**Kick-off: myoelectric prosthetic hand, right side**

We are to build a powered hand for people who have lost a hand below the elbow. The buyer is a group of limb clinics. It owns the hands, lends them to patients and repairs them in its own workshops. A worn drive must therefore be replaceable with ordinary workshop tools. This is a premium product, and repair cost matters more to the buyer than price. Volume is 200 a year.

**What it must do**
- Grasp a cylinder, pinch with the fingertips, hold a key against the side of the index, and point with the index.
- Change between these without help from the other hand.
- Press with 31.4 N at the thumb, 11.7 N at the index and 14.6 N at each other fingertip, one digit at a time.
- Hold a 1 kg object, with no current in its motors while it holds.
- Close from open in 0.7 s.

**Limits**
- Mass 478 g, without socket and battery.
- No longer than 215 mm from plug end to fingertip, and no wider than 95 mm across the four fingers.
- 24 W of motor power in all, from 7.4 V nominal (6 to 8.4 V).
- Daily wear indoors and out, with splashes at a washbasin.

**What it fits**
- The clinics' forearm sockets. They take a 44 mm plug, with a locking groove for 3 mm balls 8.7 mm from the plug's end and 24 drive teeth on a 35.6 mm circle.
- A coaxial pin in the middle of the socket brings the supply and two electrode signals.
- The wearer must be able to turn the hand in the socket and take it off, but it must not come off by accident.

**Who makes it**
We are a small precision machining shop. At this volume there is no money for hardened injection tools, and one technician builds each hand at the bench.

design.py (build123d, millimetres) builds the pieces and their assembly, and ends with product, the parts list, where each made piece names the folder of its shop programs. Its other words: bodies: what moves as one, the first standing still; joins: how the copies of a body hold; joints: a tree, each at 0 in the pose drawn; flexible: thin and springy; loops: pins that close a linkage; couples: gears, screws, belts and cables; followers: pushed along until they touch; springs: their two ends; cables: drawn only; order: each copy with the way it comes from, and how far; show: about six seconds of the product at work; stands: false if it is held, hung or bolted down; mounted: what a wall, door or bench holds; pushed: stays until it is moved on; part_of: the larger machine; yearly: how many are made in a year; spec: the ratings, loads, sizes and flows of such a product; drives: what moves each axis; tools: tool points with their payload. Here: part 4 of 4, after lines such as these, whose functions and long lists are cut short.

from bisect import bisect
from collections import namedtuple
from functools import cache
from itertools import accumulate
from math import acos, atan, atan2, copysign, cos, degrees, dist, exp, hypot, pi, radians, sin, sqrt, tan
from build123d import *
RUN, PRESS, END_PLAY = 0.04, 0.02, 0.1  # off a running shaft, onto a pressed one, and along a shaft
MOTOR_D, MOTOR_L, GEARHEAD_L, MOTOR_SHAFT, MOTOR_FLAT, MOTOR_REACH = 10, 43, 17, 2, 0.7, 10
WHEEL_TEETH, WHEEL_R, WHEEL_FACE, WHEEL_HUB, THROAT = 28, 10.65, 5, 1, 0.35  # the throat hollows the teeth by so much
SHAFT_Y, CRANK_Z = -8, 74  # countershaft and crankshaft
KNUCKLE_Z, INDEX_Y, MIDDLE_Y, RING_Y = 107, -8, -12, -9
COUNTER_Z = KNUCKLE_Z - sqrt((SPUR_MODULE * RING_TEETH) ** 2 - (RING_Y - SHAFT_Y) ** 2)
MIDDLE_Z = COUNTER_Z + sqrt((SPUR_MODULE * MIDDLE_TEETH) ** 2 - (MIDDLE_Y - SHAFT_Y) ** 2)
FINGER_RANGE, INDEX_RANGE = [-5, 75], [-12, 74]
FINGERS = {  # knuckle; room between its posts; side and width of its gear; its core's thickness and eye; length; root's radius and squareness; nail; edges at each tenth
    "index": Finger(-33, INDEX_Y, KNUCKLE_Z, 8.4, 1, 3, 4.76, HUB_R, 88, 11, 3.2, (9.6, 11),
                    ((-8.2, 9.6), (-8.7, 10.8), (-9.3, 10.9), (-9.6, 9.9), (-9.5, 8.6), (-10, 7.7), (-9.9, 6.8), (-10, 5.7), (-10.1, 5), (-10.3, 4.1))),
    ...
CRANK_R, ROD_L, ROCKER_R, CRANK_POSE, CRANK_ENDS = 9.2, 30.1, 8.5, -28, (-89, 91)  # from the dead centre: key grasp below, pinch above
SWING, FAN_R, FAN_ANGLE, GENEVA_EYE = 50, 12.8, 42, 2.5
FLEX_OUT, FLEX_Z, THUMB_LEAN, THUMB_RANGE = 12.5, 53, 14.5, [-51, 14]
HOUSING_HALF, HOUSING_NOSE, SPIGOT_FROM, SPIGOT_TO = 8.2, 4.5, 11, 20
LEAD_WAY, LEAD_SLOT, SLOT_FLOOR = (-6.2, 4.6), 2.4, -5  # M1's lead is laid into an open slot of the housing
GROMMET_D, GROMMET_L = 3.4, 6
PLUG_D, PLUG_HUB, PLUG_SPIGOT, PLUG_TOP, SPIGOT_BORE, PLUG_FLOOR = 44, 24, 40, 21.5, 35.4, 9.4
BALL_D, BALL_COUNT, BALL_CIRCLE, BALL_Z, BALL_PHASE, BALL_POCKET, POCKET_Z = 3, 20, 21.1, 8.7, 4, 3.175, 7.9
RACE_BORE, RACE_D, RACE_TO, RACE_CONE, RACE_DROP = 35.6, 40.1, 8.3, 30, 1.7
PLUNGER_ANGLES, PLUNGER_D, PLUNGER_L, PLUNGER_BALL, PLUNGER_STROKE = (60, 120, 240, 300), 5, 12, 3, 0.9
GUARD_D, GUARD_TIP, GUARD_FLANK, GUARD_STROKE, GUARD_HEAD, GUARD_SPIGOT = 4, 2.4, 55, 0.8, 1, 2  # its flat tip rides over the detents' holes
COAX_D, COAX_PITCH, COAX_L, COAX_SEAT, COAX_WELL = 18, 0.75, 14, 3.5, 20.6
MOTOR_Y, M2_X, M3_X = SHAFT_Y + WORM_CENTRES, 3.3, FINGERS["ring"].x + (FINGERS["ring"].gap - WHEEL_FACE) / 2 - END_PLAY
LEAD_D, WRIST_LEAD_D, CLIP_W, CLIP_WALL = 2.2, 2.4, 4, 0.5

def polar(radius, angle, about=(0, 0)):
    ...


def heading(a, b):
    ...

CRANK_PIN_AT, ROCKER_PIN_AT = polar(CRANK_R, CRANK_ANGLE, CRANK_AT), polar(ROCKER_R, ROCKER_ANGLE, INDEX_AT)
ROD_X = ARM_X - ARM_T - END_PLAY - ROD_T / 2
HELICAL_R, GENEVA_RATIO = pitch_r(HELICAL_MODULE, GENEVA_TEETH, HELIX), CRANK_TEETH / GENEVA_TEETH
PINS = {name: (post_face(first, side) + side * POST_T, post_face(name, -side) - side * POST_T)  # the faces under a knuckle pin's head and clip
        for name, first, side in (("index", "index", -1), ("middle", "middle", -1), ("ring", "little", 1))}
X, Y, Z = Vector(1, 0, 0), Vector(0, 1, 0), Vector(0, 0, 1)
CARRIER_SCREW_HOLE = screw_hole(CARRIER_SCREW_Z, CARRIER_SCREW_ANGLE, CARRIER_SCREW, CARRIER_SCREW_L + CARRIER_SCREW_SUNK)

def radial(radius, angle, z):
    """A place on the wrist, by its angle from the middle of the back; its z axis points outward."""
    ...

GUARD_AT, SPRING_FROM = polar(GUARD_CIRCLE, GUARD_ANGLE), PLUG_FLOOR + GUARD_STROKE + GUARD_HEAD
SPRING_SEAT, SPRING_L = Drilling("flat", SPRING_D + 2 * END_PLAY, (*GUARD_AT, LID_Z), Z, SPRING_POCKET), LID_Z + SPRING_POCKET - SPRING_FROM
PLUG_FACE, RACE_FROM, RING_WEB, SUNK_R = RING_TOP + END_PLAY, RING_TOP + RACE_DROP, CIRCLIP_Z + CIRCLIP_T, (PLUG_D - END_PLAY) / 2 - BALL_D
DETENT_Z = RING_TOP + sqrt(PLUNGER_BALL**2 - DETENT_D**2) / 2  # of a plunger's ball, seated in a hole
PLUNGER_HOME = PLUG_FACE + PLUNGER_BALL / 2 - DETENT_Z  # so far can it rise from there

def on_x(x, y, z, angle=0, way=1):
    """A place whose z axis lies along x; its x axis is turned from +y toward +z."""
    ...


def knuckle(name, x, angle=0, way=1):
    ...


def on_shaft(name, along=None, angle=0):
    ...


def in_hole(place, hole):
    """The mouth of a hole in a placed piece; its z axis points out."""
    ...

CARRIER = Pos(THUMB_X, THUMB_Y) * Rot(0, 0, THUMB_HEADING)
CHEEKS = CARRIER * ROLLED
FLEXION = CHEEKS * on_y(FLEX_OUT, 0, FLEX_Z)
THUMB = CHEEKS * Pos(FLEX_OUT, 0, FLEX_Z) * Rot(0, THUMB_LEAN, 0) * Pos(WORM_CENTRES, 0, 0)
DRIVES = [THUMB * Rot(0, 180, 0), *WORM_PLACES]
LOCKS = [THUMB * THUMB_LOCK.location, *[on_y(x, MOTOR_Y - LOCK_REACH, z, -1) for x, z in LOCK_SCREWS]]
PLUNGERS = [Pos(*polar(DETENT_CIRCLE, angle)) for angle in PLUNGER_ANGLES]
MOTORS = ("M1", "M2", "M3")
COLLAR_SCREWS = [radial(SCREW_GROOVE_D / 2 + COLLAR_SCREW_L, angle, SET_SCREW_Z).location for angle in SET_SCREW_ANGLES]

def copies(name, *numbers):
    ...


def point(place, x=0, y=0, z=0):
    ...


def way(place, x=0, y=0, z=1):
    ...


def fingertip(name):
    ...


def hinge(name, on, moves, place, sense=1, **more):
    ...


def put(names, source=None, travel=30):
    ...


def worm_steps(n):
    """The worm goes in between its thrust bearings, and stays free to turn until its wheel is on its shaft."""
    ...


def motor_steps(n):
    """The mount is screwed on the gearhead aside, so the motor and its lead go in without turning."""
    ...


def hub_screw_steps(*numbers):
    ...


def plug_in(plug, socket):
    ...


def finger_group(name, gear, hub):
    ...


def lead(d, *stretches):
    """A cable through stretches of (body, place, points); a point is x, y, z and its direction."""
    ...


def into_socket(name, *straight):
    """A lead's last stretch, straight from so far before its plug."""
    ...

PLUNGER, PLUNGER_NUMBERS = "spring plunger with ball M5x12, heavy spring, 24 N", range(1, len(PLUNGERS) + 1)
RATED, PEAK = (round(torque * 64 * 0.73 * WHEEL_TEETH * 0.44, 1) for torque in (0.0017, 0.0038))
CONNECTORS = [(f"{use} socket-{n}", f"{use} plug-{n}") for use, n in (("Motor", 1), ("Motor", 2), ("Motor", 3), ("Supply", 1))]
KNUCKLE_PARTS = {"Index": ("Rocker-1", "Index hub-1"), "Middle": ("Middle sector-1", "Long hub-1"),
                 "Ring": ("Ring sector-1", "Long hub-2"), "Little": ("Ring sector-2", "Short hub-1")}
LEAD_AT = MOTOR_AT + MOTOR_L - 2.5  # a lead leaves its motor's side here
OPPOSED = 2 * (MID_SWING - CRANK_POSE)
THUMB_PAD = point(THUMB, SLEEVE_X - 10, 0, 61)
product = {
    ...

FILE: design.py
    "joins": [
        *[[f"{name} skin-1", f"{name} core-1", "overmould"] for name in ("Index", "Middle", "Ring", "Little")],
        *[[hub, piece, "press"] for name, (gear, hub) in KNUCKLE_PARTS.items() for piece in (f"{name} core-1", gear)],
        *[[f"Clip-{k}", f"{name.title()} pin-1", "snap"] for k, name in enumerate(PINS, 1)],
        *[[name, "Frame-1", "press"] for name in (*copies("Stop pin", 1, 2), *copies("Dowel", 1, 2, 3, 4), *copies("Bush", 4, 5, 6, 9), *copies("Worm bush", 2, 3),
                                                  *copies("Flanged bush", 1, 2, 3, 4))],
        *[[name, "Thumb housing-1", "press"] for name in (*copies("Bush", 7, 8), "Worm bush-1", "Grease plug-1", "Grommet-1")],
        *[[f"Bush-{n}", f"Motor mount-{n}", "press"] for n in (1, 2, 3)],
        *[[socket, "Controller-1", "solder"] for socket, _ in CONNECTORS],
        *[[plug, socket, "press"] for socket, plug in CONNECTORS],
        ["Link pin-1", "Crank-1", "press"], ["Link pin-2", "Rocker-1", "press"], ["Geneva pin-1", "Geneva driver-1", "press"],
        ["Thumb pin-1", "Thumb carrier-1", "press"], ["Race pin-1", "Wrist plug-1", "press"], ["Circlip-1", "Wrist plug-1", "snap"],
        ["Thumb skin-1", "Thumb sleeve-1", "press"],  # stretched on, and rolled off to reach M1
        ["Light pipe-1", "Back cover-1", "glue"],
    ],
    "joints": [
        hinge("wrist", "forearm", "palm", Pos(0, 0, BALL_Z), hosted=True),  # turned by hand; the balls' outer race is the forearm socket's
        {"name": "race", "type": "slide", "on": "palm", "moves": "race", "at": [0, 0, RACE_FROM], "axis": [0, 0, 1], "range": [-RACE_DROP, END_PLAY]},
        *[{"name": f"detent {n}", "type": "slide", "on": "palm", "moves": f"detent {n}", "at": point(place, z=DETENT_Z), "axis": [0, 0, 1],
           "range": [PLUNGER_HOME - PLUNGER_STROKE, PLUNGER_HOME]} for n, place in enumerate(PLUNGERS, 1)],
        {"name": "guard", "type": "slide", "on": "palm", "moves": "guard", "at": [*GUARD_AT, PLUG_FLOOR], "axis": [0, 0, 1], "range": [-GUARD_STROKE, END_PLAY]},
        hinge("crank", "palm", "crank", on_shaft("crank"), range=[end - CRANK_POSE for end in CRANK_ENDS]),
        hinge("rod", "crank", "rod", on_x(ROD_X, *CRANK_PIN_AT)),
        hinge("index", "palm", "index", knuckle("index", FINGERS["index"].x), -1, range=INDEX_RANGE),
        hinge("geneva driver", "palm", "geneva driver", on_shaft("geneva")),
        hinge("thumb opposition", "palm", "thumb base", on_shaft("thumb"), -1, range=[-0.5, SWING + 0.5]),
        hinge("thumb flexion", "thumb base", "thumb", FLEXION, -1, range=THUMB_RANGE),
        hinge("middle", "palm", "middle", knuckle("middle", FINGERS["middle"].x), -1, range=FINGER_RANGE),
        hinge("countershaft", "palm", "countershaft", on_shaft("counter")),
        *[hinge(name, "palm", name, knuckle(name, FINGERS[name].x), -1, range=FINGER_RANGE) for name in ("ring", "little")],
        *[hinge(f"{name} worm", on, f"{name} worm", place) for name, on, place in zip(MOTORS, ("thumb", "palm", "palm"), DRIVES)],
    ],
    "loops": [{"between": ["rod", "index"], "at": [ROD_X, *ROCKER_PIN_AT], "axis": [1, 0, 0]}],
    "couples": [
        {"follows": "M1 worm", "drive": "thumb flexion", "ratio": -WHEEL_TEETH, "between": ["Worm-1", "Thumb wheel-1"]},
        {"follows": "M2 worm", "drive": "crank", "ratio": -WHEEL_TEETH, "between": ["Worm-2", "Worm wheel-1"]},
        {"follows": "geneva driver", "drive": "crank", "ratio": GENEVA_RATIO, "between": ["Geneva helical gear-1", "Crank helical gear-1"]},
        {"follows": "countershaft", "drive": "middle", "ratio": 1, "between": ["Middle drive sector-1", "Middle sector-1"]},
        {"follows": "M3 worm", "drive": "countershaft", "ratio": -WHEEL_TEETH, "between": ["Worm-3", "Worm wheel-2"]},
        {"follows": "ring", "drive": "countershaft", "ratio": 1, "between": ["Ring sector-1", "Ring drive sector-1"]},
        {"follows": "little", "drive": "countershaft", "ratio": 1, "between": ["Ring sector-2", "Ring drive sector-2"]},
    ],
    "followers": [
        {"joint": "thumb opposition", "between": ["Geneva follower-1", "Geneva pin-1"], "pushed": True},
        {"joint": "race", "between": ["Ball race-1", "End ring-1"], "toward": -1},
        *[{"joint": f"detent {n}", "between": [f"Plunger ball-{n}", "End ring-1"], "toward": -1} for n in PLUNGER_NUMBERS],
        {"joint": "guard", "between": ["Guard pin-1", "End ring-1"], "toward": -1},
    ],
    "springs": [{"copy": "Guard spring-1", "from": ["guard", [*GUARD_AT, SPRING_FROM]], "to": ["palm", [*GUARD_AT, SPRING_FROM + SPRING_L]]}],
    "drives": [
        {"joint": "thumb flexion", "by": ["Gearmotor-1", "Gearmotor shaft-1"], "rated": RATED, "peak": PEAK, "speed": 160},
        {"joint": "crank", "by": ["Gearmotor-2", "Gearmotor shaft-2"], "rated": RATED, "peak": PEAK, "speed": 200},
        {"joint": "middle", "by": ["Gearmotor-3", "Gearmotor shaft-3"], "rated": RATED, "peak": PEAK, "speed": 170},
    ],
    "tools": [
        {"on": "Thumb skin-1", "at": THUMB_PAD, "payload_kg": 1},
        *[{"on": f"{name.title()} skin-1", "at": point(fingertip(name)), "payload_kg": 1} for name in ("index", "middle")],
    ],
    # Rails. VBAT: 6 to 8.4 V from the forearm socket's battery and power switch, which is also the stop; through the coaxial connector
    # and the wrist lead (two AWG 24 contacts a pole) to J4 and the 7 A fuse F1. +3V3: 150 mA from U6, for U1, the radio, the lamp and the Hall sensors.
    # M1, M2, M3: drivers U3, U4, U5 (8 A peak), which commutate from the Hall signals and limit the current by themselves, by the leads on J1, J2, J3.
    # Each limit is 0.8 A, and 3.3 A only while U1 pulls that driver's FULL line low to tighten or open a grasp.
    # Each of these leads has three phases (AWG 26; 1.5 A rated, 3.3 A in the last tenths of a second of a grasp), the Hall supply, its return
    # and three Hall signals (AWG 32), which U1 counts too. It comes with its plug on, and is laid into open slots.
    # The thumb's high-flex lead is gripped by the grommet and the clip; between them it passes close by both thumb axes and hangs in a loop.
    # The two electrode signals come by the wrist lead to U1, which is set up through the radio U2. The worms hold a grasp, so there are no brakes.
    # The board is conformally coated, and lies behind a tray of the frame where the thumb's window would show it.
    "cables": [
        lead(LEAD_D, ("thumb", THUMB, [(*polar(MOTOR_D / 2, heading((0, 0), LEAD_WAY)), LEAD_AT, *LEAD_WAY, -12), (*LEAD_WAY, LEAD_AT - 9, 0, 0, -1),
                                       (*LEAD_WAY, SPIGOT_TO, 0, 0, -1), (*LEAD_WAY, SPIGOT_TO - GROMMET_L, 0, 0, -1), (-7.4, LEAD_WAY[1], 3, -1, 0, -4)]),
             ("thumb base", CHEEKS, [(7, LEAD_WAY[1], 47, -1, 0, 0)]), ("thumb base", CARRIER, [(-3, 5.8, 49.7, -1, -0.2, 0.5)]),
             ("palm", Location(), [(-18.8, -2.8, 50.5, 1, -0.3, -0.4), (-13.4, -5.3, 43.6, 0.1, -0.35, -1), (-16.8, -6.3, 36.8, -1, -0.1, -0.7),
                                   (-27.5, -9, 37.5, -1, -0.6, 0.75), (-31.4, -13.7, 45.5, 0, -0.35, 1), (-28.6, -15, 52.1, 1, -0.05, 0.95)]), into_socket("M1", 5.5)),
        lead(LEAD_D, ("palm", Location(), [(M2_X, MOTOR_Y - MOTOR_D / 2, CRANK_Z - LEAD_AT, -0.25, -0.55, 1), (7.3, -12.5, 28.6, 1, -0.75, 0.65)]), into_socket("M2")),
        lead(LEAD_D, ("palm", Location(), [(M3_X, MOTOR_Y - MOTOR_D / 2, COUNTER_Z - LEAD_AT, 0, -1, 0.35), (17.5, -5.4, 34.8, 1, -0.85, 0.45), (25.2, -7.9, 37.4, 1, 0, 0.45),
                                           (31.4, -10.4, 44.3, 0.25, -0.5, 1), (29.1, -14.3, 51.8, -1, -0.45, 1)]), into_socket("M3")),
        lead(WRIST_LEAD_D, ("palm", Location(), [(0, -3, COAX_L, 0, 0, 1), (-5.4, -11, 27.4, -1, -0.8, 0.4)]), into_socket("wrist")),
    ],
    "order": [
        put("Frame-1"),
        {"put": ["Bush-9"], "path": [[3.7, 0, 0], [0, -15, 0]]}, {"put": ["Flanged bush-3"], "path": [[3.3, 0, 0], [3.3, -15, 0]]},
        {"put": ["Bush-4"], "path": [[0, 0, 4], [0, 15, 4]]}, put("Bush-6", Z, 35),
        put(copies("Dowel", 1, 2), -Z, 10), put(copies("Dowel", 3, 4), Y, 10),
        *worm_steps(2), *worm_steps(3),
        {"group": "Geneva", "steps": [put("Geneva driver-1"), put("Geneva pin-1", -Z, 10), put("Geneva follower-1", -Z, 15)]}, put("@Geneva", Y),
        put("Geneva helical gear-1", Y), put("Geneva shaft-1", Z, 50), put("Flanged bush-4", Z), put("Crank helical gear-1", -Y),
        put(copies("Worm wheel", 1, 2), -Y), put(["Middle drive sector-1", *copies("Ring drive sector", 1, 2)], -Y), put("Countershaft-1", X, 55), put("Flanged bush-1", X, 10),
        *hub_screw_steps(2, 3, 4, 5), put("Stop pin-1", X, 25), put("Stop pin-2", -X, 15),
        finger_group("Middle", *KNUCKLE_PARTS["Middle"]), put("@Middle", (0, MIDDLE_Y - SHAFT_Y, MIDDLE_Z - COUNTER_Z)), put("Middle pin-1", -X, 45),
        *[finger_group(name, *KNUCKLE_PARTS[name]) for name in ("Ring", "Little")],
        {"group": "last two", "steps": [put("@Ring"), put("Finger tie-1", X, 20), put("@Little", X)]}, put("@last two", Z), put("Ring pin-1", X, 40),
        {"group": "linkage", "steps": [put("Rod-1"), put(["Crank-1", "Rocker-1"], X, 10), put(copies("Link pin", 1, 2), -X, 10)]},
        finger_group("Index", "@linkage", "Index hub-1"), {"put": ["@Index"], "path": [[0, 2, 12.5], [0, 30, 12.5]]}, put("Index pin-1", -X, 20),
        put(copies("Clip", 1, 2, 3), Y), put("Crankshaft-1", -X, 55), put("Flanged bush-2", -X, 10), *hub_screw_steps(1, 6),
        *motor_steps(2), *motor_steps(3), put(copies("Lock screw", 2, 3), -Y, 20),
        put("Carrier plate-1", Y), put(copies("Plate screw", 1, 2, 3), Y, 10),
        {"group": "thumb", "steps": [put("Thumb housing-1"), put("Bush-7", way(FLEXION, z=-1), 10), put(["Bush-8", "Grease plug-1"], way(FLEXION), 10),
                                     *worm_steps(1), *motor_steps(1), put("Grommet-1", way(THUMB, -1, 0, 0), 10), put("Thumb wheel-1", way(THUMB, -1, 0, 0)),
                                     put("Thumb sleeve-1", way(THUMB), 50), put("Lock screw-1", way(LOCKS[0]), 10), put("Thumb skin-1", way(THUMB), 60),
                                     put("Thumb carrier-1", way(CARRIER, -1, 0, 0)), put("Thumb pin-1", way(FLEXION))]},
        put("@thumb", way(CARRIER, 1, 0, 0), 40), put("Thumb shaft-1", -Z, 55), put("Bush-5", -Z, 20),
        put("Carrier screw-1", way(in_hole(CARRIER, CARRIER_SCREW_HOLE)), 15), *hub_screw_steps(7),
        {"group": "board", "steps": [put("Controller-1"), put([socket for socket, _ in CONNECTORS], -Y, 10)]}, put("@board", -Y), put(copies("Board screw", 2, 3), -Y, 10),
        *[plug_in(f"Motor plug-{n}", name) for n, name in enumerate(MOTORS, 1)],
        put("Cable clip-1", -Y, 10), put("Board screw-1", -Y, 10),
        put("Wrist collar-1", -Z), put(copies("Foot screw", 1, 2, 3), -Z),
        {"group": "wrist", "steps": [put("Wrist plug-1"), put("Coaxial connector-1", Z), put("Race pin-1", X, 10), put("Ball race-1", -Z, 15),
                                     *[put(f"Ball-{k + 1}", radial(1, BALL_PHASE + 360 * k / BALL_COUNT, 0).z_dir, 6) for k in range(BALL_COUNT)],
                                     put("Ball cage-1", -Z, 15), put("End ring-1", -Z, 15), put("Circlip-1", -Z, 10),
                                     *[put([f"Plunger-{n}", f"Plunger ball-{n}"], Z) for n in PLUNGER_NUMBERS], put("Guard pin-1", Z), put("Guard spring-1", Z)]},
        put("@wrist", -Z),  # a hand press holds it home against the guard spring while the screws go in
        put("Key screw-1", way(COLLAR_SCREWS[0]), 12), *[put(f"Collar screw-{n}", way(place), 12) for n, place in enumerate(COLLAR_SCREWS[1:], 1)],
        plug_in("Supply plug-1", "wrist"),  # its lead comes up through the collar with the wrist
        {"put": ["Thumb shell-1"], "path": [[-6, 0, 0], [-30, -30, 0]]}, put(copies("Tab screw", 1, 2), -Y, 20),
        put("Palm shell-1", (1, 0.8, 0), 50), put(copies("Palm screw", 1, 2, 3), Y, 20),
        {"put": ["Palm cap-1"], "path": [[0, 12, 0], [10, 20, 0], [40, 20, 0]]}, put(copies("Palm screw", 4, 5), Y, 15),
        {"group": "cover", "steps": [put("Back cover-1"), put("Light pipe-1", -Y, 15)]}, put("@cover", -Y), put(copies("Cover screw", 1, 2, 3), -Y, 20),
    ],
    "show": [
        {"move": {"wrist": 125, "thumb flexion": -40, "middle": -5}, "light": True, "seconds": 1},  # the wrist is set, and the hand opens
        {"move": {"crank": OPPOSED}, "seconds": 0.6},  # the thumb swings into opposition
        {"move": {"crank": 98, "middle": 55, "thumb flexion": -32}, "seconds": 0.8},  # cylindrical grasp
        {"move": {"crank": 118, "middle": 60, "thumb flexion": -26}, "seconds": 0.5},  # pinch
        {"move": {"crank": OPPOSED, "middle": 0, "thumb flexion": -40}, "seconds": 0.7},
        {"move": {"crank": 0, "thumb flexion": -25}, "seconds": 0.6},  # back to the side
        {"move": {"crank": -60, "middle": 70}, "seconds": 0.7},
        {"move": {"thumb flexion": 12.5}, "seconds": 0.5},  # key grasp
        {"move": {"wrist": 0, "crank": 0, "middle": 0, "thumb flexion": 0}, "seconds": 0.9},
    ],
    "stands": False,
    "mounted": ["Ball cage-1", "End ring-1"],  # the socket holds the balls in its groove and the end ring by its teeth
    "part_of": "arm prosthesis",
    "spec": {
        "grams": 478, "volts": 7.4, "watts": 24, "size": [None, None, 192],
        "loads": [{"on": "Thumb skin-1", "newtons": 31.4, "way": way(THUMB, 1, 0, 0), "at": THUMB_PAD},
                  *[{"on": f"{name.title()} core-1", "newtons": force, "way": way(fingertip(name), 0, -1, 0), "at": point(fingertip(name))}
                    for name, force in (("index", 11.7), ("middle", 14.6), ("ring", 14.6), ("little", 14.6))]],
    },
}
